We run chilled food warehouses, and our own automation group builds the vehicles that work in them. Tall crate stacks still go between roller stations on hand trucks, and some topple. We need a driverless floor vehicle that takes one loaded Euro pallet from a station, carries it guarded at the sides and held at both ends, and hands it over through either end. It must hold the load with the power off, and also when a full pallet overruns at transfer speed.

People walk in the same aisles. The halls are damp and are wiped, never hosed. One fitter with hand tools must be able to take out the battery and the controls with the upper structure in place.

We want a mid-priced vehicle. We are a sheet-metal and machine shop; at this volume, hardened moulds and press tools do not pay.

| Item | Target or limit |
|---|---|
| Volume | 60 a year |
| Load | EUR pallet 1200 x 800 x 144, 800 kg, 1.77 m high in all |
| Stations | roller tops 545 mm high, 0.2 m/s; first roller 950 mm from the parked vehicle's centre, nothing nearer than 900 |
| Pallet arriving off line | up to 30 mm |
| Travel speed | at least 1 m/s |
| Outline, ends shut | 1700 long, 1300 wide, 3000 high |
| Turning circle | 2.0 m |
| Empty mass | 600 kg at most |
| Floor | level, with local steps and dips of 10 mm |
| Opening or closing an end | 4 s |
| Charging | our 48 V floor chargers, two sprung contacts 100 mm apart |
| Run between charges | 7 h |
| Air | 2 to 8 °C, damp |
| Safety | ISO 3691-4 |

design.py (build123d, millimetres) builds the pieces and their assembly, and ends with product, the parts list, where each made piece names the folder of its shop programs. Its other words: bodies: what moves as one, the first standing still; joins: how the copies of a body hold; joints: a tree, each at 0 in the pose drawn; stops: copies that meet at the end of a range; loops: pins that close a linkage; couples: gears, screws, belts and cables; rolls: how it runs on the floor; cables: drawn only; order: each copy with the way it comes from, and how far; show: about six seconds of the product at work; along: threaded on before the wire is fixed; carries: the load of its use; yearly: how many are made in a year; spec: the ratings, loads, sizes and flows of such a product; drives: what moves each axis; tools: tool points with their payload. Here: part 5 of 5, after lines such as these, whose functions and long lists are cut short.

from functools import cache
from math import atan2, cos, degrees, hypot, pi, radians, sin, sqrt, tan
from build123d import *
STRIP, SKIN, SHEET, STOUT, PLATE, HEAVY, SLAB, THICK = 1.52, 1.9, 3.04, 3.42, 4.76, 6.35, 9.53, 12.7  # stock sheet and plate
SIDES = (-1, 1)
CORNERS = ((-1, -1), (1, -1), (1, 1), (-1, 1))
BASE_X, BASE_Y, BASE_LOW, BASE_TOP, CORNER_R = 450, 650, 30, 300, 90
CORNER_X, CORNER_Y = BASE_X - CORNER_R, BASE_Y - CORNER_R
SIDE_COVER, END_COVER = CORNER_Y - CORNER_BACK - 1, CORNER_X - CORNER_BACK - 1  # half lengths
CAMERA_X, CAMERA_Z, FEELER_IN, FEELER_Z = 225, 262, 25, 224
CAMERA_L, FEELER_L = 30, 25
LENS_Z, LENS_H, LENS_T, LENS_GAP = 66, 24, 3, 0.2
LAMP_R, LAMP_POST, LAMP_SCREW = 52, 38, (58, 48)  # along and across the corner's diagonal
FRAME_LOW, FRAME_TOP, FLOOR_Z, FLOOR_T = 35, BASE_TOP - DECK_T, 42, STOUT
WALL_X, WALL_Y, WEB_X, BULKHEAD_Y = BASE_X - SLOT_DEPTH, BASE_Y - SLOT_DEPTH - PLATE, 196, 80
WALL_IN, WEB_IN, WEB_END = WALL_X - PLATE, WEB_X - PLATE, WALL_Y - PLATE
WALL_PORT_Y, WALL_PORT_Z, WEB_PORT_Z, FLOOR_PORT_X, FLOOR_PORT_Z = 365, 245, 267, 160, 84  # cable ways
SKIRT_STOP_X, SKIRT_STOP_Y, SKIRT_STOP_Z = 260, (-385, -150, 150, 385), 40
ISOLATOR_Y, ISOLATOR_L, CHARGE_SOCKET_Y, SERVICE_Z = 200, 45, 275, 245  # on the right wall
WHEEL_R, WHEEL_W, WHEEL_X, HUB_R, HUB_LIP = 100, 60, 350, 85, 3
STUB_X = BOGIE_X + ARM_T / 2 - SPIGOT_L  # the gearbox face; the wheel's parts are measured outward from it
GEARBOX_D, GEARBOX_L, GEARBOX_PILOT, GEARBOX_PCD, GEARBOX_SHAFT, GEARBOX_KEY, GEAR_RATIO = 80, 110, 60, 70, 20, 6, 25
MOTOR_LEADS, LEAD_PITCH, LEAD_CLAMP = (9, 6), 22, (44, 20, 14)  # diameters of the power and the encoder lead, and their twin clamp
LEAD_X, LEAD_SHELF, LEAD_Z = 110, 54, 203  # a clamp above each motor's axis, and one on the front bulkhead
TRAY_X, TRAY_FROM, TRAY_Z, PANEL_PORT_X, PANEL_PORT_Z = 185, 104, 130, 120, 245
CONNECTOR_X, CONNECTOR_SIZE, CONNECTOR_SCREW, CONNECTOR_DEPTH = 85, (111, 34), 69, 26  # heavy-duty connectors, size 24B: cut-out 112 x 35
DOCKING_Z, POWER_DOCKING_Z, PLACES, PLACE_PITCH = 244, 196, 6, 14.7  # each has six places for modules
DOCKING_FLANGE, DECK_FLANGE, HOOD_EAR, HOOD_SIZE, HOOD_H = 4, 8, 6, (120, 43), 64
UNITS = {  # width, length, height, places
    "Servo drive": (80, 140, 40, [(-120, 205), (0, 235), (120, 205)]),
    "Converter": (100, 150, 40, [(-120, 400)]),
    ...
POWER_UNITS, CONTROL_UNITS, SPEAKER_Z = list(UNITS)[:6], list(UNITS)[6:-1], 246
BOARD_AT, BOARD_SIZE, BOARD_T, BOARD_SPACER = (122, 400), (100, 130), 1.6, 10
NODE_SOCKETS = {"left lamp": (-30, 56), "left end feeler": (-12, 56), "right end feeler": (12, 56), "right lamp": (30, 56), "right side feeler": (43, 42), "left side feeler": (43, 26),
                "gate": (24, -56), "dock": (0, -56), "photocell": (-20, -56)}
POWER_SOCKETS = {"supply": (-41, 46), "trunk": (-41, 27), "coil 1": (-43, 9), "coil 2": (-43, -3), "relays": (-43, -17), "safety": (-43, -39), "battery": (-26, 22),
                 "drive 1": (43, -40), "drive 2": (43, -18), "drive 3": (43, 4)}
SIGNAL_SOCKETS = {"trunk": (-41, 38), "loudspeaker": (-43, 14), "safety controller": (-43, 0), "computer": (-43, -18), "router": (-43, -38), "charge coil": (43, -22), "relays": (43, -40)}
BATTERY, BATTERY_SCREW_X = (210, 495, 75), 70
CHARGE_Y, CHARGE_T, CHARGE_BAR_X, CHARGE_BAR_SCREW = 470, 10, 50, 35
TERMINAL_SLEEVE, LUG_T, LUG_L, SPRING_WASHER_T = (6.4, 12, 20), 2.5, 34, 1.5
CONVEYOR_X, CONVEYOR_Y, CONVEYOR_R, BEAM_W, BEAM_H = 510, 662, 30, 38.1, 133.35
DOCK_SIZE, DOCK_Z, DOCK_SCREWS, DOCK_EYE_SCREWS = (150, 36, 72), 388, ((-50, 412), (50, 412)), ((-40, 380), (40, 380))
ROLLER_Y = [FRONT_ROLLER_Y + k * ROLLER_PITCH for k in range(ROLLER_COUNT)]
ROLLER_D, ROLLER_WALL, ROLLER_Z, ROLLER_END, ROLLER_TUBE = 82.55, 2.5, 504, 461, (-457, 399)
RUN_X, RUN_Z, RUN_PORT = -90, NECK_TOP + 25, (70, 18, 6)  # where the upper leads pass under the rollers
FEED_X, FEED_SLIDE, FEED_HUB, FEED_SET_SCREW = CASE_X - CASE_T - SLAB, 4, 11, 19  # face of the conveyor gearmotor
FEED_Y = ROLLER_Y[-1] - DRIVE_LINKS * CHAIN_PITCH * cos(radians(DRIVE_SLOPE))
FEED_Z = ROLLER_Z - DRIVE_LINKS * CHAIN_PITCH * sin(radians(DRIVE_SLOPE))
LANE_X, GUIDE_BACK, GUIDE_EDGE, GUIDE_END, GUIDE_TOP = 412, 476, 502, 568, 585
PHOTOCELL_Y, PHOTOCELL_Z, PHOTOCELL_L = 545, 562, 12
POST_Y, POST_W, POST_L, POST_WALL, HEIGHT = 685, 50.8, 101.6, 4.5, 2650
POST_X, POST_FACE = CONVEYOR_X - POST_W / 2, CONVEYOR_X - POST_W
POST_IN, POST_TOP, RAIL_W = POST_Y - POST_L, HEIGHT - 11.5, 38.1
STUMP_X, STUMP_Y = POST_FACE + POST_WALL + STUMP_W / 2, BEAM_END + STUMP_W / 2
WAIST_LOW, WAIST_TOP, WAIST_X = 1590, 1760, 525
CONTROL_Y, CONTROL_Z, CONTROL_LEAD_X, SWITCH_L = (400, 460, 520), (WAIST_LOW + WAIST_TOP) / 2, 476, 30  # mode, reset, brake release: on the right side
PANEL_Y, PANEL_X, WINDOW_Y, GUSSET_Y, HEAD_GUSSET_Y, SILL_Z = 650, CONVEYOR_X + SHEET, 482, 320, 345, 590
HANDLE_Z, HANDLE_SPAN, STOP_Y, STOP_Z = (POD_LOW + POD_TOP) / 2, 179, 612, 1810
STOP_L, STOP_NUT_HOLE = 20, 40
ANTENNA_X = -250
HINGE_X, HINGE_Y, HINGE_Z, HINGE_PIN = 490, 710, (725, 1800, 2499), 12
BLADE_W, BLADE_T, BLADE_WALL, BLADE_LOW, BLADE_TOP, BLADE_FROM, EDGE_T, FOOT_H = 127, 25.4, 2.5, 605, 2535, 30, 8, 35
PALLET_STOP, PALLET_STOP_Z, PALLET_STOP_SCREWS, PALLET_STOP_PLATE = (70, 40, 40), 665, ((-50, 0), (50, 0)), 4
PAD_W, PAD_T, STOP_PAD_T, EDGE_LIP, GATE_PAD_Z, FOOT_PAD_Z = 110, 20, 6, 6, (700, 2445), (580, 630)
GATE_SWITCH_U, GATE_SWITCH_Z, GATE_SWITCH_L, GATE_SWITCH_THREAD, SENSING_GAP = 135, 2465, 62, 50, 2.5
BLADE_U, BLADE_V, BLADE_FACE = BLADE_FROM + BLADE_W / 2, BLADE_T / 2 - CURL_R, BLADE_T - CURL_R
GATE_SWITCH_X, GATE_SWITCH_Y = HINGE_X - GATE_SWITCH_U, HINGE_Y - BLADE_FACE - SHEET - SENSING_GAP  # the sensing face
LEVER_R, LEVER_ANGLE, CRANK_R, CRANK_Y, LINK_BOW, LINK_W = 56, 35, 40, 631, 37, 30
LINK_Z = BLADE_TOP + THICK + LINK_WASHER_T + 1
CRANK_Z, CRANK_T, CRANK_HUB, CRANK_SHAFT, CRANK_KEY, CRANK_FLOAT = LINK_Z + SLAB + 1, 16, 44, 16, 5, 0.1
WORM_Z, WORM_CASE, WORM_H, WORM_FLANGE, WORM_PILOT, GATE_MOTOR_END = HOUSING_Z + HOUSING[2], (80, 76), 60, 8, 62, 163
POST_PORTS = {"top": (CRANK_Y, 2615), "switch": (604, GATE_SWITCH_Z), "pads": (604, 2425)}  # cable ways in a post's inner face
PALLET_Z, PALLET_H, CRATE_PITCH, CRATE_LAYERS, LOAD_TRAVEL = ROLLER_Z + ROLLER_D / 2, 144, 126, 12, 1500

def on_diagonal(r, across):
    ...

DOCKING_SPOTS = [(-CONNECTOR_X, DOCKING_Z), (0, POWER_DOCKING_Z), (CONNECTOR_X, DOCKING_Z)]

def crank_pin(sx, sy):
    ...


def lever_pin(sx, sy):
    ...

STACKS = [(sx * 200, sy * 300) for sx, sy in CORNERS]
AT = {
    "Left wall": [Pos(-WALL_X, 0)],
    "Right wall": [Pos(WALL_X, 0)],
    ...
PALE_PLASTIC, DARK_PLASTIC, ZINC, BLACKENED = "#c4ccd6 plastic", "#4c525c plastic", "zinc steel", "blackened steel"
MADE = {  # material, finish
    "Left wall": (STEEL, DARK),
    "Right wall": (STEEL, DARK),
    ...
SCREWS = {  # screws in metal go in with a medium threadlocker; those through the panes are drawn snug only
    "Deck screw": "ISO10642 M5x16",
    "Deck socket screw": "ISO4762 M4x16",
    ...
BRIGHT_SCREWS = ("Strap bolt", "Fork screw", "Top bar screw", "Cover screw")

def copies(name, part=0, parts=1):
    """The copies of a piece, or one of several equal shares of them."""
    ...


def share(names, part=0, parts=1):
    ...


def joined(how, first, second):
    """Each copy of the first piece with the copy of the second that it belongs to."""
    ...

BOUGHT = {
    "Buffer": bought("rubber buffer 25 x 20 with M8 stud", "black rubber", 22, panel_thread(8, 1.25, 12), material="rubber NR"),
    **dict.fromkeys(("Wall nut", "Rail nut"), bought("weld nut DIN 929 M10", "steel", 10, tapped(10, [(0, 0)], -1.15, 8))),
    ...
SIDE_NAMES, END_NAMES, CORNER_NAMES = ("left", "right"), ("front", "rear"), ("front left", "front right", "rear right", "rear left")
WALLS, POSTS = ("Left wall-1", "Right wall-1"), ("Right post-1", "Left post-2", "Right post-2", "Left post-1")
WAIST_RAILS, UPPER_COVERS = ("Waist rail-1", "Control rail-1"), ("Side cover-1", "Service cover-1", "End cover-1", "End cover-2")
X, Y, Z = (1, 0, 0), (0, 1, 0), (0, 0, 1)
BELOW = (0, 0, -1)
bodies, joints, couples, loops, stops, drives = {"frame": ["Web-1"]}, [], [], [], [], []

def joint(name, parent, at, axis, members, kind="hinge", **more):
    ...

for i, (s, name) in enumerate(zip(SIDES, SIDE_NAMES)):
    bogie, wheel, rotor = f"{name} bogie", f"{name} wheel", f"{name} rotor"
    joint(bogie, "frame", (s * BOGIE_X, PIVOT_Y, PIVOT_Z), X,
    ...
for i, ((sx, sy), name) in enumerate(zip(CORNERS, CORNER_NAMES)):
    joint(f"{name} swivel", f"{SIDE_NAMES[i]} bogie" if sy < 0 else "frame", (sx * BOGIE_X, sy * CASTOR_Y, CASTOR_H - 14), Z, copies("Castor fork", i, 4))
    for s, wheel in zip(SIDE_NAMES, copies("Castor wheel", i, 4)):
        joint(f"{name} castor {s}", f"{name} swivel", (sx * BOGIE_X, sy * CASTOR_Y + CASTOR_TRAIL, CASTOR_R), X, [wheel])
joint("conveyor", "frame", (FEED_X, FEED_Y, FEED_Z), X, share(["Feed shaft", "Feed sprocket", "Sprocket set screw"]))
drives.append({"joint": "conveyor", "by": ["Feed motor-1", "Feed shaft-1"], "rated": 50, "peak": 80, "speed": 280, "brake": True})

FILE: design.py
for i, y in reversed(list(enumerate(ROLLER_Y))):
    last = i == len(ROLLER_Y) - 1
    joint(f"roller {i + 1}", "frame", (0, y, ROLLER_Z), X, share(["Roller tube", "Roller hub", "Sprocket head", "Roller bearing outer"], i, len(ROLLER_Y)))
    couples.append({"follows": f"roller {i + 1}", "drive": "conveyor" if last else f"roller {i + 2}", "belt": "Drive chain-1" if last else f"Roller chain-{i + 1}",
                    "between": [f"Sprocket head-{i + 1}", "Feed sprocket-1" if last else f"Sprocket head-{i + 2}"]})
joint("load", "frame", (0, 0, PALLET_Z), (0, -1, 0), share(["Pallet", "Crate", "Closed crate"]), "slide", range=[0, LOAD_TRAVEL], loose=True, after={"front gates": 180, "rear gates": 180})

# Half a turn of a crank, from dead centre to dead centre, swings both gates of its end through 90 degrees.
# A full pallet that runs into a stop with 2.3 kN pulls the link with 6 kN. That force goes round by lever, hinge pin, head fork, post, crank beam, bearing and crank.
for i, (s, name) in enumerate(zip(SIDES, END_NAMES)):
    joint(f"{name} gates", "frame", (0, s * CRANK_Y, CRANK_Z), BELOW, share(["Gate shaft", "Crank", "Crank bearing inner", "Crank circlip"], i, 2) + copies("Link screw", i, 2)[::2], range=[0, 180])
    drives.append({"joint": f"{name} gates", "by": share(["Gate motor", "Gate shaft"], i, 2), "rated": 8, "peak": 16, "speed": 60, "brake": True})
for i, ((sx, sy), name) in enumerate(zip(CORNERS, CORNER_NAMES)):
    joint(f"{name} gate", "frame", (sx * HINGE_X, sy * HINGE_Y, HINGE_Z[1]), (0, 0, -sx * sy),
          share(["Gate blade", "Gate edge", "Gate foot", "Gate lever", "Hinge strap", "Hinge bush", "Strap bolt", "Strap sleeve", "Strap washer", "Strap nut", "Lever bush", "Gate pad", "Foot pad", "Stop pad",
                 "Pallet stop", "Blade rivet nut", "Pallet stop screw", "Switch target", "Target rivet nut", "Target screw", "Link washer"], i, 4) + copies("Link screw", i, 4)[1:])
    joint(f"{name} link", f"{END_NAMES[sy > 0]} gates", (*crank_pin(sx, sy), LINK_Z + SLAB / 2), Z, share(["Gate link", "Link bush"], i, 4))
    loops.append({"between": [f"{name} link", f"{name} gate"], "at": [*lever_pin(sx, sy), LINK_Z + SLAB / 2], "axis": list(Z)})


def forks(i):
    """The three forks of a corner: each back with its ears."""
    ears = copies("Fork ear", i, 4)
    return list(zip(share(["Hinge fork", "Head fork"], i, 4), (ears[:2], ears[2:4], ears[4:])))


# Steel is MAG welded, aluminium TIG welded. The seams under the corner guards are dressed flush.
joins = [
    *([piece, web, "weld"] for piece in share(["Bulkhead", "Floor", "End wall"]) for web in copies("Web")),
    *([piece, other, "weld"] for i, wall in enumerate(WALLS) for piece in share(["Stop plate", "Castor plate"], i, 2) for other in (wall, f"Web-{i + 1}")),
    *([end, wall, "weld"] for end in copies("End wall") for wall in WALLS),
    *([piece, wall, "weld"] for i, wall in enumerate(WALLS) for piece in copies("Wall nut", i, 2) + copies("Skirt stop", i, 2)[:len(SKIRT_STOP_Y)]),
    *([stop, wall, "weld"] for i, wall in enumerate(copies("End wall")) for stop in copies("Skirt stop", i, 2)[len(SKIRT_STOP_Y):]),
    *joined("weld", "Castor pad", "Bogie arm"), *joined("weld", "Pivot tube", "Bogie arm"), *joined("press", "Pivot bush", "Pivot tube"),
    *joined("press", "Tyre", "Wheel hub"), *joined("press", "Wheel bearing outer", "Wheel hub"),
    *([lens, housing, "glue"] for lens, housing in zip(share(["White lens", "Red lens"]), copies("Lamp housing"))),
    *joined("press", "Blank insert", "Scanner blank"),  # pushed in hot
    *([end, rail, "weld"] for end in copies("Adapter end") for rail in copies("Adapter rail")), *joined("weld", "Rail nut", "Adapter rail"),
    *([apron, beam, "weld"] for apron in copies("Apron") for beam in copies("Side beam")),  # ground flush under the corner guards
    *joined("weld", "Axle rail", "Side beam"), *([cross, rail, "weld"] for cross in copies("Cross beam") for rail in copies("Axle rail")),
    *([f"Post stump-{i + 1}", f"{piece}-{(sx > 0) + 1}", "weld"] for i, (sx, _) in enumerate(CORNERS) for piece in ("Side beam", "Axle rail")),
    *([piece, "Chain wall-1", "weld"] for piece in share(["Cross beam", "Chain end"])), *([end, "Axle rail-2", "weld"] for end in copies("Chain end")),
    *joined("weld", "Roller hub", "Roller tube"), *joined("weld", "Sprocket head", "Roller tube"),
    *([ring, seat, "press"] for ring, seat in zip(copies("Roller bearing outer"), (f"{piece}-{k + 1}" for k in range(len(ROLLER_Y)) for piece in ("Roller hub", "Sprocket head")))),
    *([rail, f"{post}-{i + 1}", "weld"] for i, waist in enumerate(WAIST_RAILS) for rail in (f"Top rail-{i + 1}", waist) for post in ("Right post", "Left post")),
    *joined("press", "Pod plug", "Pod"), *joined("crimp", "Pod rivet nut", "Pod"),
    *([nut, post, "crimp"] for i, post in enumerate(POSTS) for nut in share(["Post rivet nut", "Wedge rivet nut", "Beam rivet nut"], i, 4)),
    *joined("crimp", "Blade rivet nut", "Gate blade"), *joined("crimp", "Target rivet nut", "Gate blade"),
    *([ear, back, "weld"] for i in range(4) for back, ears in forks(i) for ear in ears), *joined("weld", "Beam end", "Crank beam"),
    *joined("weld", "Gate lever", "Gate blade"), *joined("glue", "Gate edge", "Gate blade"), *joined("glue", "Gate foot", "Gate blade"),
    *joined("glue", "Gate pad", "Gate blade"), *joined("glue", "Foot pad", "Gate blade"), *joined("glue", "Stop pad", "Pallet stop"),
    *joined("press", "Link bush", "Gate link"), *joined("press", "Lever bush", "Gate lever"), *joined("press", "Crank bearing inner", "Crank"),
    *([upper, lower, "rests"] for upper, lower in zip(share(["Crate", "Closed crate"]), ["Pallet-1"] * len(STACKS) + copies("Crate"))),
]


def put(names, way=None, travel=60):
    return [{"put": [names] if isinstance(names, str) else list(names), **({"from": list(way), "travel": travel} if way else {})}]


def fit(names, travel=40, sign=1):
    """Screws, nuts and bushes come in along their own axes; those that share a direction share a step."""
    steps = {}
    for copy in names:
        piece, _, number = copy.rpartition("-")
        steps.setdefault(tuple(round(sign * v, 4) + 0 for v in Plane(AT[piece][int(number) - 1]).z_dir), []).append(copy)
    return [step for way, group in steps.items() for step in put(group, way, travel)]


def group(name, steps, way=None, travel=60):
    return [{"group": name, "steps": steps}, *put("@" + name, way, travel)]


def chassis_steps():
    steps = put("Web-1") + put(copies("Bulkhead"), X, 400) + put("Floor-1", X, 400) + put("Floor-2", X, 400) + put("Web-2", X)
    for i, (s, wall) in enumerate(zip(SIDES, WALLS)):
        steps += put(share(["Stop plate", "Castor plate"], i, 2), (s, 0, 0), 220) + group(f"wall {i + 1}", put(wall) + fit(copies("Wall nut", i, 2), 280), (s, 0, 0), 120)
    return steps + put("End wall-1", (0, -1, 0), 120) + put("End wall-2", Y, 120) + put(copies("Skirt stop"), BELOW)


def castor_steps(i):
    return put(share(["Castor top", "Castor fork", "Castor wheel"], i, 4), BELOW, 200) + fit(copies("Castor screw", i, 4))


def clamp_steps(k):
    return fit(copies("Lead clamp", k, 4), 30) + fit(copies("Lead clamp screw", k, 4), 30)


def bogie_steps(i):
    out, inward, mine = (SIDES[i], 0, 0), (-SIDES[i], 0, 0), lambda *names: share(names, i, 2)
    inner, outer = mine("Wheel bearing inner"), mine("Wheel bearing outer")
    wheel = (put(mine("Wheel hub")) + put(mine("Tyre"), inward, 80) + put([inner[0], outer[0]], inward, 40) + put(mine("Bearing spacer"), out) + put([inner[1], outer[1]], out))
    bogie = (group(f"arm {i + 1}", put(mine("Bogie arm")) + put(mine("Pivot tube"), out, 200) + put(mine("Castor pad"), BELOW)) + fit(mine("Pivot bush"))
             + put(mine("Stub axle"), out, 100) + fit(mine("Stub screw")) + put(mine("Gearbox", "Gearbox output", "Gearbox input"), inward, 150) + fit(mine("Gearbox screw"))
             + put(mine("Drive motor", "Motor rotor"), inward, 80) + put(mine("Lead bracket"), Z) + fit(mine("Motor screw")) + castor_steps(i))
    return (group(f"bogie {i + 1}", bogie, BELOW, 260) + put(mine("Pivot pin"), out, 240) + put(mine("Keeper"), Z, 20) + fit(mine("Keeper screw"))
            + group(f"wheel {i + 1}", wheel, out, 160) + put(mine("Ring nut"), out, 100) + put(mine("Drive sleeve"), out, 120) + fit(mine("Sleeve screw")))


def drawer_steps(i):
    tray, units, screws, card = (("Control drawer", CONTROL_UNITS, "Control unit screw", "Signal board"), ("Power drawer", POWER_UNITS, "Power unit screw", "Power board"))[i]
    steps = put(copies(tray)) + put(share(units), Z, 200) + fit(copies(screws)) + fit(copies("Board spacer", i, 2)) + put(copies(card), Z, 180) + fit(copies("Board screw", i, 2))
    steps += fit(copies("Docking plug", i, 2), 60) + fit(copies("Plug screw", i, 2))
    if tray == "Control drawer":
        steps += fit(copies("Loudspeaker")) + fit(copies("Speaker screw"))
    return group(tray.lower(), steps, (0, SIDES[i], 0), 520) + fit(copies("Drawer screw", i, 2))


def cover_steps(k):
    kind, i = ("Side", "End")[k // 2], k % 2
    way = (SIDES[i], 0, 0) if k < 2 else (0, SIDES[i], 0)
    steps = put(UPPER_COVERS[k]) + fit(copies("Proximity sensor", k, 4), 60) + fit(copies("Sensor nut", k, 5), 45)
    if kind == "End":
        steps += fit(copies("Camera", i, 2), 60) + fit(copies("Camera nut", i, 2), 45)
    return group(f"cover {k + 1}", steps, way, 90) + put(copies(f"{kind} skirt", i, 2), way, 90) + put(copies(f"{kind} strip", i, 2), way, 90) + fit(copies("Cover screw", k, 4), 80)


def corner_steps(i):
    way, mine = (*CORNERS[i], 0), lambda *names: share(names, i, 4)
    lamp = (put(mine("Lamp housing")) + put(share(["White lens", "Red lens"])[i], way) + fit(mine("Light board"), 90, -1) + fit(mine("Light board screw"))
            + put(mine("Corner bumper"), Z) + fit(mine("Lamp screw"), 80))
    head = put(copies("Scanner", i // 2, 2)) if i % 2 else put(copies("Scanner blank", i // 2, 2)) + fit(copies("Blank insert", i // 2, 2))
    return (group(f"bumper {i + 1}", lamp, way, 160) + fit(mine("Bumper screw"), 120)
            + group(f"scanner {i + 1}", head + put(mine("Scanner bracket"), Z) + fit(mine("Scanner screw")), Z, 150) + fit(mine("Bracket screw"), 120))


def rail_steps(i, way=None):
    return group(f"rail {i + 1}", [*put(copies("Adapter rail", i, 2)), {"put": copies("Rail nut", i, 2), "path": [[0, 0, -10], [-SIDES[i] * 60, 0, 0]]}], way, 80)


def roller_steps(i):
    mine = lambda *names: share(names, i, len(ROLLER_Y))
    rings = list(zip(mine("Roller bearing inner"), mine("Roller bearing outer")))
    shell = put(mine("Roller tube")) + put(mine("Roller hub"), (-1, 0, 0)) + put(mine("Sprocket head"), X)
    roller = group(f"shell {i + 1}", shell) + put(mine("Roller axle"), X, 940) + put(rings[0], (-1, 0, 0)) + put(rings[1], X) + fit(mine("Roller spacer"))
    return group(f"roller {i + 1}", roller, Z, 400)


def side_steps(i):
    out, inward, mine = (SIDES[i], 0, 0), (-SIDES[i], 0, 0), lambda *names: share(names, i, 2)
    frame = put(mine("Right post")) + put([*mine("Top rail"), WAIST_RAILS[i]], out, 100) + put(mine("Left post"), (0, -SIDES[i], 0))
    head = put(mine("Upper panel")) + put(mine("Stop button", "Stop mushroom"), out) + fit(mine("Stop nut"))
    steps = (group(f"side frame {i + 1}", frame) + put(mine("Lower panel"), out) + group(f"upper panel {i + 1}", head, out) + fit(mine("Panel screw"))
             + put(mine("Lower pane", "Upper pane"), inward, 80) + put(mine("Sign"), out) + fit(mine("Pane screw")) + fit(mine("Pane nut")))
    for c in (c for c, corner in enumerate(CORNERS) if corner[0] == SIDES[i]):
        parts = put(copies("Pod", c, 4)) + fit(copies("Pod rivet nut", c, 4)) + put(copies("Handle", c, 4), (0, CORNERS[c][1], 0)) + fit(copies("Handle screw", c, 4), 70) + fit(copies("Pod plug", c, 4))
        steps += group(f"pod {c + 1}", parts, out, 90) + fit(copies("Pod screw", c, 4), 80) + fit(share(["Post rivet nut", "Wedge rivet nut", "Beam rivet nut"], c, 4))
    if WAIST_RAILS[i] == "Control rail-1":
        steps += fit(share(["Mode switch", "Reset button", "Brake release switch"]), 60) + fit(copies("Control nut"))
    return group(f"side {i + 1}", steps, Z, 340)


def gate_steps(i):
    sy, mine = CORNERS[i][1], lambda *names: share(names, i, 4)
    edges, out, inward = mine("Gate edge"), (0, sy, 0), (0, -sy, 0)
    leaf = (group(f"blade {i + 1}", put(mine("Gate blade")) + put(mine("Gate lever"), Z)) + put(mine("Lever bush"), Z, 20) + put(mine("Gate foot"), BELOW) + put(edges[0], (sy, 0, 0)) + put(edges[1], (-sy, 0, 0))
            + all_of(lambda k: strap_steps(3 * i + k, out), 3) + fit(mine("Strap bolt"), 60) + fit(mine("Strap sleeve")) + fit(mine("Strap washer")) + fit(mine("Strap nut"))
            + fit(mine("Blade rivet nut", "Target rivet nut")) + fit(mine("Pallet stop", "Switch target")) + fit(mine("Pallet stop screw", "Target screw"), 60) + put(mine("Gate pad", "Foot pad", "Stop pad"), inward))
    hinges = [step for back, ears in forks(i) for step in group(back.lower(), put(back) + put(ears, out), out)]
    return hinges + fit(mine("Fork screw")) + group(f"gate {i + 1}", leaf, out, 90) + fit(mine("Hinge pin"), 180) + put(mine("Pin clip"), out, 30)


def strap_steps(k, way):
    return group(f"strap {k + 1}", put(f"Hinge strap-{k + 1}") + fit([f"Hinge bush-{k + 1}"], 60, -1), way)


def gate_drive_steps(i):
    mine = lambda *names: share(names, i, 2)
    beam = put(mine("Crank beam")) + all_of(lambda k: put(mine("Beam end")[k], (CORNERS[2 * i + k][0], 0, 0)), 2)
    crank = put(mine("Crank")) + group(f"crank beam {i + 1}", beam, Z, 80) + put(mine("Crank bearing inner", "Crank bearing outer"), Z) + [{"put": mine("Crank circlip"), "in_place": "opened"}]
    drive = put(mine("Crank housing"), Z) + fit(mine("Housing screw")) + put(mine("Gate motor", "Gate shaft"), Z) + fit(mine("Gate motor screw"), 80)
    switches = put(mine("Switch bracket"), BELOW) + fit(mine("Switch bracket screw"), 70) + fit(mine("Switch bracket nut")) + fit(mine("Gate switch"), 70) + fit(mine("Gate switch nut"))
    return group(f"gate drive {i + 1}", crank + drive + switches, (0, SIDES[i], 0), 150) + fit(mine("Crank beam screw"))


def top_bar_steps(i):
    mine = lambda *names: share(names, i, 2)
    steps = group(f"top bar {i + 1}", put(mine("Top bar")) + fit(mine("Antenna")) + fit(mine("Antenna nut")), Z, 120) + fit(mine("Top bar screw")) + fit(mine("Link washer"), 20)
    for c in (2 * i + 1, 2 * i):
        link = put(copies("Gate link", c, 4)) + fit(copies("Link bush", c, 4), 20, -1)
        steps += group(f"link {c + 1}", link, (0, SIDES[i], 0), 200) + fit(copies("Link screw", c, 4))
    return steps


def all_of(steps, count):
    return [step for i in range(count) for step in steps(i)]


order = [
    *group("chassis", chassis_steps()),
    *fit(copies("Buffer"), 260), *castor_steps(2), *castor_steps(3), *all_of(bogie_steps, 2),
    *group("collector", put(copies("Charging block")) + put(copies("Charging bar"), BELOW) + fit(share(["Bar screw", "Terminal screw"]), 60) + fit(copies("Bar nut")) + fit(copies("Terminal sleeve"), 60), BELOW),
    *fit(copies("Block screw")), *fit(copies("Cable lug")), *fit(copies("Spring washer")), *fit(copies("Terminal nut")),
    # The fixed harness is laid in the open chassis; the deck sockets' inserts on its ends clip into their housings.
    *fit(share(["Wall grommet", "Web grommet", "Bulkhead grommet"]), 20), *fit(copies("Docking socket"), 60), *fit(copies("Socket screw")), *fit(share(["Isolator", "Charge socket"]), 70), *fit(copies("Switch nut"), 50),
    *all_of(clamp_steps, 4), *all_of(corner_steps, 4),
    *put(copies("Top deck"), Z), *fit(copies("Deck screw")), *fit(copies("Deck socket"), 60), *fit(copies("Deck socket screw")),
    *all_of(lambda i: put(copies("Corner cap", i, 4), (*CORNERS[i], 0), 160), 4), *fit(copies("Cap screw")),
    *group("adapter", rail_steps(0) + put("Adapter end-1", (0, -1, 0)) + put("Adapter end-2", Y) + rail_steps(1, X), Z, 120), *fit(copies("Adapter screw"), 130),
    *group("conveyor frame", put("Side beam-1") + put("Axle rail-1", X) + put(copies("Cross beam"), X, 100) + put("Axle rail-2", X) + put("Side beam-2", X)
           + put(copies("Chain wall"), Z, 160) + put(copies("Chain end"), Z, 200) + put(copies("Post stump"), Z, 160) + put("Apron-1", (0, -1, 0), 100) + put("Apron-2", Y, 100), Z, 120),
    # The upper harness hangs on the two hoods. Its leads end in M12 plugs, and are drawn up the posts as the side frames come down.
    *fit(copies("Cross beam screw"), 150), *fit(copies("Deck hood"), 200), *fit(copies("Hood screw")),
    *group("feed drive", put(copies("Motor plate")) + put(share(["Feed motor", "Feed shaft"]), (-1, 0, 0)) + fit(copies("Feed motor screw")) + put(copies("Feed sprocket"), X)
           + fit(copies("Sprocket set screw")), (-1, 0, 0)),
    *fit(copies("Plate washer")), *fit(copies("Plate screw")), *put(copies("Motor guard"), Y, 50), *fit(copies("Motor guard screw")),
    *all_of(roller_steps, len(ROLLER_Y)), *put(copies("Axle keeper"), Z), *fit(copies("Axle keeper screw")),
    *({"put": [chain], "in_place": "opened"} for chain in share(["Roller chain", "Drive chain"])),
    *put(copies("Chain cover"), Z, 300), *fit(copies("Guide screw", 1, 2)), *put(copies("Infill"), Z, 120), *fit(copies("Infill screw"), 20),
    *group("guide", put(copies("Guide")) + fit(copies("Photocell"), 20) + fit(copies("Sensor nut", 4, 5)), Z, 300), *fit(copies("Guide screw", 0, 2)),
    *put(copies("Chain tray"), BELOW, 40), *fit(copies("Tray screw"), 20),
    *all_of(lambda i: put(copies("Corner guard", i, 4), (*CORNERS[i], 0)), 4), *fit(copies("Guard screw")),
    *all_of(lambda i: put(copies("Dock cradle", i, 2), (0, SIDES[i], 0)) + fit(copies("Cradle screw", i, 2), 60) + put(share(["Dock transceiver", "Dock window"], i, 2), (0, SIDES[i], 0)) + fit(copies("Transceiver screw", i, 2)), 2),
    *all_of(side_steps, 2), *fit(copies("Post washer")), *fit(copies("Post screw")), *fit(copies("Panel foot screw")), *fit(copies("Grommet"), 20),
    *all_of(lambda i: put(copies("Entry wedge", i, 4), (-CORNERS[i][0], 0, 0)), 4), *fit(copies("Wedge sleeve"), 60), *fit(copies("Wedge screw"), 60),
    # Each stop button's lead and its mate are drawn out of the post's hand holes, plugged together and tucked back in.
    *fit(copies("Post cover")), *fit(copies("Post cover screw")), *all_of(gate_drive_steps, 2),
    *group("load", put("Pallet-1") + all_of(lambda k: put(copies("Crate", k, CRATE_LAYERS), Z), CRATE_LAYERS) + put(copies("Closed crate"), Z), (0, -1, 0), LOAD_TRAVEL),
    *all_of(gate_steps, 4), *all_of(top_bar_steps, 2),
    # Drawers, battery and covers go in last, as they come out for service: scanners and corners stay where they are.
    *all_of(drawer_steps, 2),
    *put(copies("Battery"), Y, 520), *put(copies("Battery bar"), Y), *fit(share(["Battery screw", "Battery bar screw"])),
    *all_of(cover_steps, 4),
]

# ---------------------------------------------------------------- wiring
# 48 V, 100 A: battery - isolator - main fuse - two contactors in series - branch fuses; the minus returns by the fuse block's bar.
#   The first contactor closes first and fills the drives' capacitors through 22 ohm across the second (2.5 A at most); then the second closes.
#   After the contactors: 40 A, 40 A: left and right servo drive; 20 A: conveyor servo drive; 20 A: brake chopper.
#   Before them: 15 A: converter; 50 A: charge contactor - charging bars, dead until the signal board closes it on the charger;
#   15 A: socket for a hand charger, which wakes a flat battery and meanwhile feeds the converter. The battery reports to the power board by CAN.
# 24 V, 10 A at most: converter - power board - trunk (with CAN) - signal board - computer, router, safety controller.
# Each of the three servo motors has a motor and brake cable and an encoder cable from its drive.
# Into the safety controller: four stop buttons, two scanners, both wheel encoders (from the drives' splitters), four gate switches, each gate's pads and edges in series,
#, the mode switch, the reset button and both contacts of the brake release.
# Out of it: both contactor coils, torque off for the wheels, torque off for the conveyor, and three pairs of force-guided contacts in series,
#   the only way by which 24 V reaches the wheel brakes, the conveyor's brake and the gate motors.
#   A suppressor across each brake's coil, on the power board, takes its current when these contacts open.
#   The drives never brake with more than 80 Nm a wheel.
#   A scanner or stop button first has the drives brake on a watched ramp; at standstill, or if the ramp is missed, torque goes off and the brakes close.
#   A stop button also opens the contactors, and nothing starts again before a reset. The wheels' speed and direction choose the scanners' fields.
#   The wheels get torque only with all gates shut; rollers and gates run only with the wheels standing and torque-free.
#   The rollers centre a pallet, before the gates close.
#   While gates close, a pressed pad or edge stops them within 0.1 s (8 mm at a blade's tip, 1.3 at its hinge side) and opens them again; shut gates stay shut.
#   The brake release works in manual mode, while it is held, with torque off and below 0.3 m/s; a stop button overrides it.
# The signal board (front) and the power board (rear) each serve their half: an H-bridge and Hall inputs for the gate motor,
#   two lamps, four proximity sensors. Four cameras and the router go to the computer, two antennas to the router.
# A fixed harness in the chassis joins six docking sockets and two sealed deck sockets. The drawers plug in as they close, and the upper structure by two hoods.
# Cable ties, the M12 plugs at the devices, and the edge trim of the other cable ways, are not drawn
RED, SHEATH, ORANGE, GREEN, SAFE = "#b02a22 rubber", "black rubber", "#d9741e rubber", "#3f8f4a rubber", "#c9b52c rubber"
FRONT, REAR = 0, 1
BEND_RATIO = 3.5
# The leads in each place of each connector. A place takes one module:
#   100 A, two contacts, two places wide: the battery. 70 A, two contacts: the charging bars. Six contacts of 16 A: trunk (4) and hand charger (2).
#   Three contacts of 40 A and four of 10 A: a servo motor with its brake. Shielded: one encoder, splitter, camera or scanner. Coaxial: the antennas.
#   25 contacts of 4 A: all others. Gate motor 6, dock 4; safety 9, relays 5; lamp 2, feeler 3, battery data 3; stop 4, controls 10; switch 4, pads 2.
NODE_LEADS, STOP_LEADS, GATE_LEADS = ([tuple(f"{end} {name}" for name in names) for end in END_NAMES] for names in (
    ("gate", "dock", "photocell"), ("left stop", "right stop"), ("left switch", "left pads", "right switch", "right pads")))
DECK_PLACES = (  # front, rear; from the middle outward
    [(), (), ("front antenna",), NODE_LEADS[FRONT], STOP_LEADS[FRONT], GATE_LEADS[FRONT]],
    [("feed motor",), ("feed encoder",), ("rear antenna",), NODE_LEADS[REAR], (*STOP_LEADS[REAR], "controls"), GATE_LEADS[REAR]],
)
DOCKING_PLACES = (  # front, rear; in each the left, middle and right connector; places from the middle outward, in the middle one from the left
    ([("left splitter",), ("left camera",), ("front left lamp", "front left feeler"), *DECK_PLACES[FRONT][3:]],
     [("trunk",), ("charging bar", "charger"), (), ("safety", "relays"), ("rear scanner",), ("front antenna", "rear antenna")],
     [("right splitter",), ("right camera",), ("front right lamp", "front right feeler"), ("front scanner",), *DECK_PLACES[REAR][4:]]),
    ([("left splitter",), ("left motor",), ("left encoder",), ("safety", "relays"), ("left camera",), ("rear left lamp", "rear left feeler")],
     [("trunk", "hand charger"), ("charger minus", "charger"), ("main",), ("minus",), ("feed motor",), ("feed encoder",)],
     [("right splitter",), ("right motor",), ("right encoder",), NODE_LEADS[REAR], ("right camera",), ("battery data", "rear right lamp", "rear right feeler")]),
)
SOCKET_BACK, PLUG_BACK = BULKHEAD_Y + PLATE - CONNECTOR_DEPTH, TRAY_FROM + CONNECTOR_DEPTH
HOOD_Y, HOOD_Z = HOOD_SIZE[1] / 2, BASE_TOP + 45  # where the leads leave a hood
END_GALLERY, SIDE_GALLERY = BASE_Y - 48, WALL_X + 16  # where leads run behind the covers


def cable(d, finish, points, body="frame"):
    """A run on one body through its corners, each of them rounded."""
    path = [Vector(p) for p in points]
    ways = [(b - a).normalized() for a, b in zip(path, path[1:])]
    through = [(path[0], ways[0])]
    for p, a, b in zip(path[1:], ways, ways[1:]):
        back = BEND_RATIO * d * tan(radians(a.get_angle(b)) / 2)
        through += [(p - a * back, a), (p + b * back, b)] * (back > 0.2)
    return {"d": d, "finish": finish, "through": [[body, list(p), list(way)] for p, way in (*through, (path[-1], ways[-1]))]}


def service_loop(first, second):
    """Joins a run on the frame and one on a moving body, end to start, by a half circle that hangs free."""
    (_, start, way), (_, end, _) = first["through"][-1], second["through"][0]
    chord = Vector(end) - Vector(start)
    apex = Vector(start) + chord / 2 + Vector(way) * chord.length / 2
    return {**first, "through": [*first["through"], ["frame", list(apex), list(chord.normalized())], *second["through"]]}


def place_of(lead, places):
    """Where a lead lies in a connector, along and across it."""
    for k, leads in enumerate(places):
        if lead in leads:
            return PLACE_PITCH * (k - (PLACES - 1) / 2), 8 * (leads.index(lead) - (len(leads) - 1) / 2)


def docking_way(i, lead):
    """The x and z of a lead in the docking connectors of one end."""
    for (x, z), places in zip(DOCKING_SPOTS, DOCKING_PLACES[i]):
        if spot := place_of(lead, places):
            return x + spot[0] * (-1 if x < 0 else 1), z + spot[1]


def deck_way(i, lead):
    """The x and y of a lead in a deck socket, as in the rear half."""
    along, y = place_of(lead, DECK_PLACES[i])
    return CONNECTOR_X + along, y


def half(i, points):
    """Places in the rear half, turned to the front or left at the rear."""
    return [(SIDES[i] * x, SIDES[i] * y, z) for x, y, z in points]


def terminal(unit, x, row, k=0):
    """A way on a unit's terminal strip; row -1 looks to the middle of the vehicle."""
    _, length, height, places = UNITS[unit]
    y = 13 if unit.lower().endswith("contactor") else length / 2 - 9
    return half(unit in POWER_UNITS, [(places[k][0] + x, places[k][1] + row * y, TRAY_Z + height)])[0]


def coil(unit, x, k=0):
    return (*terminal(unit, x, 0, k)[:2], TRAY_Z + UNITS[unit][2] - 10)


def socket(i, name):
    x, y = {**NODE_SOCKETS, **(SIGNAL_SOCKETS, POWER_SOCKETS)[i]}[name]
    return half(i, [(BOARD_AT[0] + x, BOARD_AT[1] + y, TRAY_Z + BOARD_SPACER + BOARD_T)])[0]


SAFETY_WAYS = [*(f"{corner} {name}" for name in ("stop", "switch", "pads") for corner in CORNER_NAMES), "controls",
               "left encoder", "right encoder", "front scanner", "rear scanner", "power board", "power board relays", "computer", "supply", "signal board relays"]


def safety(name):
    row, k = divmod(SAFETY_WAYS.index(name), 11)
    return terminal("Safety controller", 11 * (k - 5), 2 * row - 1)


def onto(points, end):
    """Carries a run on at its height, and down to its end."""
    return [*points, (*end[:2], points[-1][2]), end]


def hop(start, end, z):
    return onto([start, (*start[:2], z)], end)


def from_plug(i, lead):
    """Out of the back of a docking plug; the leads of the low one climb over the units."""
    (x, z), s = docking_way(i, lead), SIDES[i]
    if abs(z - DOCKING_Z) < CONNECTOR_SIZE[1] / 2:
        return [(x, s * PLUG_BACK, z), (x, s * (PLUG_BACK + 30), z)]
    return [(x, s * PLUG_BACK, z), (x, s * (PLUG_BACK + 15), z), (x, s * (PLUG_BACK + 80), z + DOCKING_Z - POWER_DOCKING_Z)]


def in_drawer(d, finish, lead, end):
    """From a docking plug to a terminal on its drawer."""
    points = from_plug(end[1] > 0, lead)
    return cable(d, finish, [*points, (*end[:2], max(points[-1][2], end[2] + 4.5 * d)), end])


def into_socket(i, lead, y):
    """From y in the middle bay into the back of a docking socket."""
    x, z = docking_way(i, lead)
    return [(x, y, z), (x, SIDES[i] * SOCKET_BACK, z)]


def docked(d, finish, points, lead, end):
    """A lead of the fixed harness into its docking socket, and its other part in the drawer."""
    return [cable(d, finish, [*points, *into_socket(end[1] > 0, lead, points[-1][1])]), in_drawer(d, finish, lead, end)]


def between_sockets(d, finish, lead, front_end):
    return [cable(d, finish, [*into_socket(REAR, lead, 28)[::-1], *into_socket(FRONT, lead, -28)]), in_drawer(d, finish, lead, front_end)]


def across(d, finish, lead, rear_end, front_end):
    """From drawer to drawer."""
    return [in_drawer(d, finish, lead, rear_end), *between_sockets(d, finish, lead, front_end)]


def from_above(d, finish, i, points, lead, end):
    """From a device of the upper structure, side by side with the others under the rollers, to the hood of its half and on."""
    leads = [name for place in DECK_PLACES[i][2:] for name in place]
    x, (_, y, z) = RUN_X + 5.6 * (leads.index(lead) - 5), points[-1]
    return through_deck(d, finish, i, [*points, (x, y, z), (x, 570, z), (x, 540, RUN_Z), (x, 390, RUN_Z)], lead, end)


def through_deck(d, finish, i, points, lead, end):
    """Down into a hood, and from the deck socket under it to a docking socket."""
    x, y = deck_way(i, lead)
    z, back = HOOD_Z + y, BASE_TOP - CONNECTOR_DEPTH
    upper = [*points, (*points[-1][:2], z), (x, 150, z), (x, HOOD_Y, z)]
    lower = [(x, y, back), (x, y, back - 24)] if docking_way(end[1] > 0, lead)[1] < DOCKING_Z - CONNECTOR_SIZE[1] else [(x, y, back)]
    return [cable(d, finish, half(i, upper)), *docked(d, finish, half(i, lower), lead, end)]


def down_post(s, lane, y, z):
    """From the height z down the inside of a post, beside its stump, in one of five lanes."""
    x, low = s * (POST_X + 9 * (lane // 2) - 2), STUMP_Y + 29 + 8 * (lane % 2)
    return [(x, y, z), (x, y, z - 60), (x, low, z - 200), (x, low, RUN_Z + 9 - 9 * (lane // 2))]


def through_web(s, y):
    """From a wheel well into the middle bay."""
    return [(s * (WEB_X + 50), y, WEB_PORT_Z), (s * (WEB_IN - 16), y, WEB_PORT_Z)]


def through_bulkhead(s, x, z):
    """From the floor under a drawer into the middle bay."""
    return [(x, s * 170, z), (x, s * 53, z)]


def between_motors(points, x):
    """On along the bulkhead, and up between the motors' tails."""
    _, y, z = points[-1]
    return [*points, (x, y, z), (x, y / 4, 150)]


def upper_cables(i):
    end, left, top_z, motor_z = END_NAMES[i], -SIDES[i], POST_PORTS["top"][1], WORM_Z + WORM_H / 2
    photocell_x, behind = left * (GUIDE_BACK - SHEET + PHOTOCELL_L), (GUIDE_END + POST_IN) / 2
    photocell = [(photocell_x, PHOTOCELL_Y, PHOTOCELL_Z), *((left * x, y, z) for x, y, z in (
        (501, PHOTOCELL_Y, PHOTOCELL_Z), (501, behind, PHOTOCELL_Z), (440, behind, PHOTOCELL_Z), (440, behind, 535), (440, 600, 505), (440, 600, RUN_Z + 18)))]
    motor = [(GATE_MOTOR_END + x, CRANK_Y, z) for x, z in ((0, motor_z), (15, motor_z), (60, top_z))]
    antenna = [(ANTENNA_X, CRANK_Y, HEIGHT - 13), (ANTENNA_X, CRANK_Y, top_z)]
    made = [
        *from_above(6, SHEATH, i, [*motor, *down_post(1, 2, *POST_PORTS["top"])], f"{end} gate", socket(i, "gate")),
        *from_above(5, GREEN, i, [*antenna, *down_post(-1, 2, *POST_PORTS["top"])], f"{end} antenna", terminal("Router", 20 * i - 10, 1)),
        *from_above(5, SHEATH, i, [(0, CONVEYOR_Y + 4, DOCK_Z - 8), (0, 620, DOCK_Z - 8), (0, 620, RUN_Z)], f"{end} dock", socket(i, "dock")),
        *from_above(4, SHEATH, i, photocell, f"{end} photocell", socket(i, "photocell")),
    ]
    for s in SIDES:
        corner = CORNER_NAMES[CORNERS.index((s * SIDES[i], SIDES[i]))]
        slack = [(s * (POST_FACE + 14), STOP_Y + y, STOP_Z + z) for y, z in ((0, 0), (0, 200), (38, 200), (38, -160))]  # a loop behind the hand holes
        stop = [(s * (PANEL_X - STOP_L), STOP_Y, STOP_Z), *slack, *down_post(s, 1, STOP_Y, STOP_Z - 50)[2:]]
        switch = [(s * GATE_SWITCH_X, GATE_SWITCH_Y - GATE_SWITCH_L, GATE_SWITCH_Z), (s * GATE_SWITCH_X, *POST_PORTS["switch"]), *down_post(s, 0, *POST_PORTS["switch"])]
        for name, points in (("stop", stop), ("switch", switch)):
            made += from_above(5, SAFE, i, points, f"{corner} {name}", safety(f"{corner} {name}"))
        made += pad_cables(i, s, corner)
    return made


def pad_cables(i, s, corner):
    """A loop hangs above the load, from the gate's pad to the post. Stop pad, foot pad and both edges follow in series, with a resistor in the last."""
    on_gate = lambda d, points: cable(d, SAFE, half(i, [(s * (HINGE_X - u), HINGE_Y - BLADE_FACE - v, z) for u, v, z in points]), f"{corner} gate")
    (y, z), top, lip, face = POST_PORTS["pads"], GATE_PAD_Z[1], EDGE_LIP / 2, PALLET_STOP[2] - STOP_PAD_T / 2
    x, u, low, mid = s * (POST_FACE - 18), BLADE_FROM + 25, top - 90, PAD_T / 2
    lead, *made = from_above(4, SAFE, i, [(x, y, low), (x, y, z), *down_post(s, 4, y, z)], f"{corner} pads", safety(f"{corner} pads"))
    made.append(service_loop(on_gate(4, [(u, mid, top), (u, mid, top + 25), (u, mid + 30, top + 25), (u, mid + 30, low)]), lead))
    for k, end in zip(SIDES, (FOOT_PAD_Z[1], GATE_PAD_Z[0])):
        edge = PALLET_STOP_Z + k * PALLET_STOP[1] / 2
        made.append(on_gate(3, [(BLADE_U, mid, end), (BLADE_U, mid, edge + 3 * k), (BLADE_U, face - 6, edge + 3 * k), (BLADE_U, face, edge - 1.5 * k)]))
    made.append(on_gate(3, [(BLADE_U - PAD_W / 2, lip, BLADE_LOW + 12), (BLADE_FROM, lip, BLADE_LOW + 12)]))
    return [*made, on_gate(3, [(BLADE_FROM, lip, BLADE_TOP - 12), (BLADE_FROM + BLADE_W, lip, BLADE_TOP - 12)])]


def base_cables(i):
    made = []
    for s, name in zip(SIDES, SIDE_NAMES):
        corner = CORNER_NAMES[CORNERS.index((s * SIDES[i], SIDES[i]))]
        lamp = [*((s * (CORNER_X + r / sqrt(2)), CORNER_Y + r / sqrt(2), LENS_Z) for r in (LAMP_R - BOARD_T, 20)), (s * 420, 528, LENS_Z),
                (s * 420, WALL_PORT_Y, 100), (s * 365, WALL_PORT_Y, 100), (s * 365, WALL_PORT_Y, WEB_PORT_Z), *through_web(s, 38)]
        feeler = [(s * (BASE_X - FEELER_L), SIDE_COVER - FEELER_IN, FEELER_Z), (s * SIDE_GALLERY, SIDE_COVER - FEELER_IN, FEELER_Z), (s * SIDE_GALLERY, WALL_PORT_Y + 12, 235),
                  (s * 345, WALL_PORT_Y + 12, 235), *through_web(s, 30)]
        made += docked(4, SHEATH, half(i, lamp), f"{corner} lamp", socket(i, f"{name} lamp"))
        made += docked(4, SHEATH, half(i, feeler), f"{corner} feeler", socket(i, f"{name} side feeler"))
        # The end cover's sensors are unplugged as it comes off; their leads stay with the drawer.
        x = s * (END_COVER - FEELER_IN)
        feeler = [(x, BASE_Y - FEELER_L, FEELER_Z), (x, END_GALLERY + 6, FEELER_Z), (s * 138, END_GALLERY + 6, 236), (s * 138, 520, 236)]
        made.append(cable(4, SHEATH, onto(half(i, feeler), socket(i, f"{name} end feeler"))))
        camera = half(i, [(s * CAMERA_X, BASE_Y - CAMERA_L, CAMERA_Z), (s * CAMERA_X, END_GALLERY - 1, CAMERA_Z), (s * 124, END_GALLERY + 7, 254), (s * 124, 500, 254)])
        port = terminal("Computer", s * 40 + 10 * i - 20, 1)
        if i == FRONT:
            made.append(cable(5, GREEN, onto(camera, port)))
        else:
            made += [cable(5, GREEN, [*camera, *from_plug(REAR, f"{name} camera")[::-1]]), *between_sockets(5, GREEN, f"{name} camera", port)]
    head = [(-CORNER_X - x, CORNER_Y + y, 250) for x, y in (on_diagonal(30, -40), on_diagonal(30, -60))]
    scanner = [*head, (head[1][0], WALL_PORT_Y - 12, 250), (-335, WALL_PORT_Y - 12, 250), *through_web(-1, 20)]
    return made + docked(5, SAFE, half(i, scanner), f"{END_NAMES[i]} scanner", safety(f"{END_NAMES[i]} scanner"))


def drive_cables(k):
    """Left wheel, conveyor, right wheel."""
    power, encoder, splitter = (terminal("Servo drive", x, 1, k) for x in (20, 0, -20))
    made = [cable(8, SHEATH, hop(terminal("Fuse block", 14 * k - 14, -1), terminal("Servo drive", -15, -1, k), 200)),
            cable(5, SHEATH, hop(socket(REAR, f"drive {k + 1}"), terminal("Servo drive", 15, -1, k), 190))]
    if k == 1:
        for d, finish, x, lead, end in ((8, ORANGE, FEED_X - 202, "feed motor", power), (6, GREEN, FEED_X - 228, "feed encoder", encoder)):
            made += through_deck(d, finish, REAR, [(x, FEED_Y - 44, FEED_Z), (x, 365, FEED_Z)], lead, end)
        return made
    # A wheel motor rises and falls 15 each way. Each of its leads has a loop between two clamps, over 1.5 times as long as the way across it.
    s, name, flange, lift = k - 1, SIDE_NAMES[k // 2], STUB_X - GEARBOX_L, LEAD_CLAMP[2] / 2
    x, y, z = s * (LEAD_X + LEAD_CLAMP[1]), lift - BULKHEAD_Y, WHEEL_R + LEAD_SHELF + lift
    on_motor = ([(x, 0, z), (s * (flange - 108), 0, z)], [(x, -LEAD_PITCH, z), (s * (flange - 134), -LEAD_PITCH, z), (s * (flange - 150), -10, WHEEL_R + 44)])
    for d, finish, lead, end, up, points in zip(MOTOR_LEADS, (ORANGE, GREEN), (f"{name} motor", f"{name} encoder"), (power, encoder), (1, -1), on_motor):
        way, height = into_socket(REAR, lead, 30), LEAD_Z + up * LEAD_PITCH / 2
        fixed = cable(d, finish, [*way[::-1], (way[0][0], y, height), (x, y, height)])
        made += [service_loop(fixed, cable(d, finish, points, f"{name} bogie")), in_drawer(d, finish, lead, end)]
    return made + across(5, SAFE, f"{name} splitter", splitter, safety(f"{name} encoder"))


def from_lug(s):
    z = FLOOR_Z - CHARGE_T + TERMINAL_SLEEVE[2] + 4.25
    return between_motors([(s * (CHARGE_BAR_X + LUG_L), -CHARGE_Y, z), (s * FLOOR_PORT_X, -CHARGE_Y, z), *through_bulkhead(-1, s * FLOOR_PORT_X, FLOOR_PORT_Z)], 6 * s)


def from_battery(k):
    """One of the three leads of its plug."""
    z = FLOOR_PORT_Z + 12 * k
    return [(BATTERY[0] / 2 + 12, WALL_Y - 150, z), (BATTERY[0] / 2 + 12, 390, z), *through_bulkhead(1, FLOOR_PORT_X + 11 * k, z)]


def from_right_wall(x, y, z, lane):
    """From the back of the isolator or the charging socket."""
    return [(x, y, z), (x - 32, y, z), (WEB_X + 90, lane + 70, WEB_PORT_Z), *through_web(1, lane)]


def fuse(name):
    return terminal("Fuse block", 13 * ("converter", "chopper", "charger", "main", "hand charger", "charger minus", "minus").index(name) - 39, 1)


def control_cables():
    """The three controls are looped together, and one lead takes them down the post."""
    backs = [(WAIST_X - SWITCH_L, y, CONTROL_Z) for y in CONTROL_Y]
    links = [cable(4, SAFE, [(x, y0 + 5, z), (CONTROL_LEAD_X, y0 + 5, z), (CONTROL_LEAD_X, y1 - 5, z), (x, y1 - 5, z)]) for (x, y0, z), (_, y1, _) in zip(backs, backs[1:])]
    x, y, z = backs[-1]
    lead = [(x, y + 5, z), (CONTROL_LEAD_X, y + 5, z), (CONTROL_LEAD_X, STUMP_Y, z), (CONTROL_LEAD_X, STUMP_Y, z - 60), *down_post(1, 3, STUMP_Y + 37, z - 120)[1:]]
    return links + from_above(5, SAFE, REAR, lead, "controls", safety("controls"))


ISOLATOR_BACK, SPEAKER_LEAD = WALL_X - ISOLATOR_L, [(34, WALL_Y + 25, SPEAKER_Z), (100, WALL_Y + 25, SPEAKER_Z), (100, 520, SPEAKER_Z)]
cables = [
    # 48 V
    cable(8, RED, [*from_battery(1), *((FLOOR_PORT_X + 11, y, z) for y, z in ((53, 190), (-8, 222), (-8, WEB_PORT_Z))),
                   *from_right_wall(ISOLATOR_BACK, ISOLATOR_Y, SERVICE_Z - 5, -8)[-2::-1]]),
    *docked(8, RED, from_right_wall(ISOLATOR_BACK, ISOLATOR_Y, SERVICE_Z + 5, 8), "main", fuse("main")),
    *docked(8, SHEATH, between_motors(from_battery(0), 7), "minus", fuse("minus")),
    *docked(4, GREEN, [*from_battery(-1), (FLOOR_PORT_X - 11, 53, 180), (FLOOR_PORT_X - 11, 30, 205)], "battery data", socket(REAR, "battery")),
    *docked(6, RED, from_right_wall(WALL_X - SWITCH_L, CHARGE_SOCKET_Y, SERVICE_Z, 20), "hand charger", fuse("hand charger")),
    cable(8, RED, hop(terminal("Fuse block", -34, -1), terminal("Contactor", 0, 1, 0), 222)),
    cable(8, RED, hop(terminal("Contactor", 0, -1, 0), terminal("Contactor", 0, -1, 1), 222)),
    cable(8, RED, hop(terminal("Contactor", 0, 1, 1), terminal("Fuse block", 34, -1), 222)),
    *(cable(3, RED, hop(terminal("Contactor", 3, s, 1), terminal("Precharge resistor", 8 * s, s), 206 + 3 * s)) for s in SIDES),
    cable(6, SHEATH, hop(fuse("chopper"), terminal("Brake chopper", 0, -1), 194)),
    *docked(7, RED, from_lug(-1), "charging bar", terminal("Charge contactor", 0, 1)),
    *across(7, RED, "charger", fuse("charger"), terminal("Charge contactor", 0, -1)),
    *docked(7, SHEATH, from_lug(1), "charger minus", fuse("charger minus")),
    cable(6, SHEATH, hop(fuse("converter"), terminal("Converter", 0, 1), 198)),
    # 24 V, data and the safety controller's outputs
    cable(6, SHEATH, hop(terminal("Converter", 0, -1), socket(REAR, "supply"), 248)),
    *across(8, SHEATH, "trunk", socket(REAR, "trunk"), socket(FRONT, "trunk")),
    *across(7, SAFE, "safety", socket(REAR, "safety"), safety("power board")),
    *across(6, SAFE, "relays", socket(REAR, "relays"), safety("power board relays")),
    cable(5, SAFE, hop(socket(FRONT, "relays"), safety("signal board relays"), 254)),
    *(cable(4, SHEATH, hop(socket(REAR, f"coil {k + 1}"), coil("Contactor", 18 * s, k), 206 - 8 * k)) for k, s in enumerate(SIDES)),  # coil and mirror contact
    cable(3, SHEATH, hop(socket(FRONT, "charge coil"), coil("Charge contactor", 18), 202)),
    *(cable(d, SHEATH, hop(socket(FRONT, name), end, z)) for d, name, end, z in (
        (6, "computer", terminal("Computer", 60, 1), 209), (4, "router", terminal("Router", 30, 1), 190), (5, "safety controller", safety("supply"), 246))),
    cable(3, SHEATH, onto(half(FRONT, SPEAKER_LEAD), socket(FRONT, "loudspeaker"))),
    cable(5, GREEN, hop(terminal("Computer", 60, -1), terminal("Router", 0, -1), 205)),
    cable(5, GREEN, hop(terminal("Computer", -80, 1), safety("computer"), 242)),
    *(run for k in range(3) for run in drive_cables(k)),
    *control_cables(),
    *(run for i in (FRONT, REAR) for run in base_cables(i) + upper_cables(i)),
]

product = {
    "name": "Pallet AGV with roller deck and guard enclosure",
    "yearly": 60,
    "pieces": {**{name: {"folder": "lens" if name.endswith(" lens") else name.lower().replace(" ", "_"), "material": material, "finish": finish} for name, (material, finish) in MADE.items()},
               **BOUGHT, **{name: {"bought": size, **({"finish": ZINC} if name in BRIGHT_SCREWS else {})} for name, size in SCREWS.items()}},
    "bodies": bodies,
    "joins": joins,
    "joints": joints,
    "stops": stops,
    "loops": loops,
    "couples": couples,
    "drives": drives,
    "tools": [{"on": "Roller axle-4", "at": [0, 0, PALLET_Z], "payload_kg": 800}],
    "rolls": {"along": [0, -1, 0], "wheels": [*([f"{name} wheel", f"Tyre-{i + 1}"] for i, name in enumerate(SIDE_NAMES)), *([name, *members] for name, members in bodies.items() if " castor " in name)]},
    "cables": cables,
    "order": order,
    "carries": [{"on": copies("Roller tube"), "newtons": 7850}],
    "spec": {"grams": 470000, "volts": 48, "run_hours": 7},
    "show": [
        {"light": True, "seconds": 0.3},
        {"move": {"roll": 900}, "seconds": 1.5},
        {"move": {"front gates": 180, "rear gates": 180}, "seconds": 1},
        {"move": {"conveyor": 450, "load": 1.25 * pi * ROLLER_D}, "seconds": 1.2},
        {"move": {"conveyor": 0, "load": 0}, "seconds": 1.2},
        {"move": {"front gates": 0, "rear gates": 0}, "seconds": 1},
        {"move": {"roll": 0}, "seconds": 1.3},
    ],
}
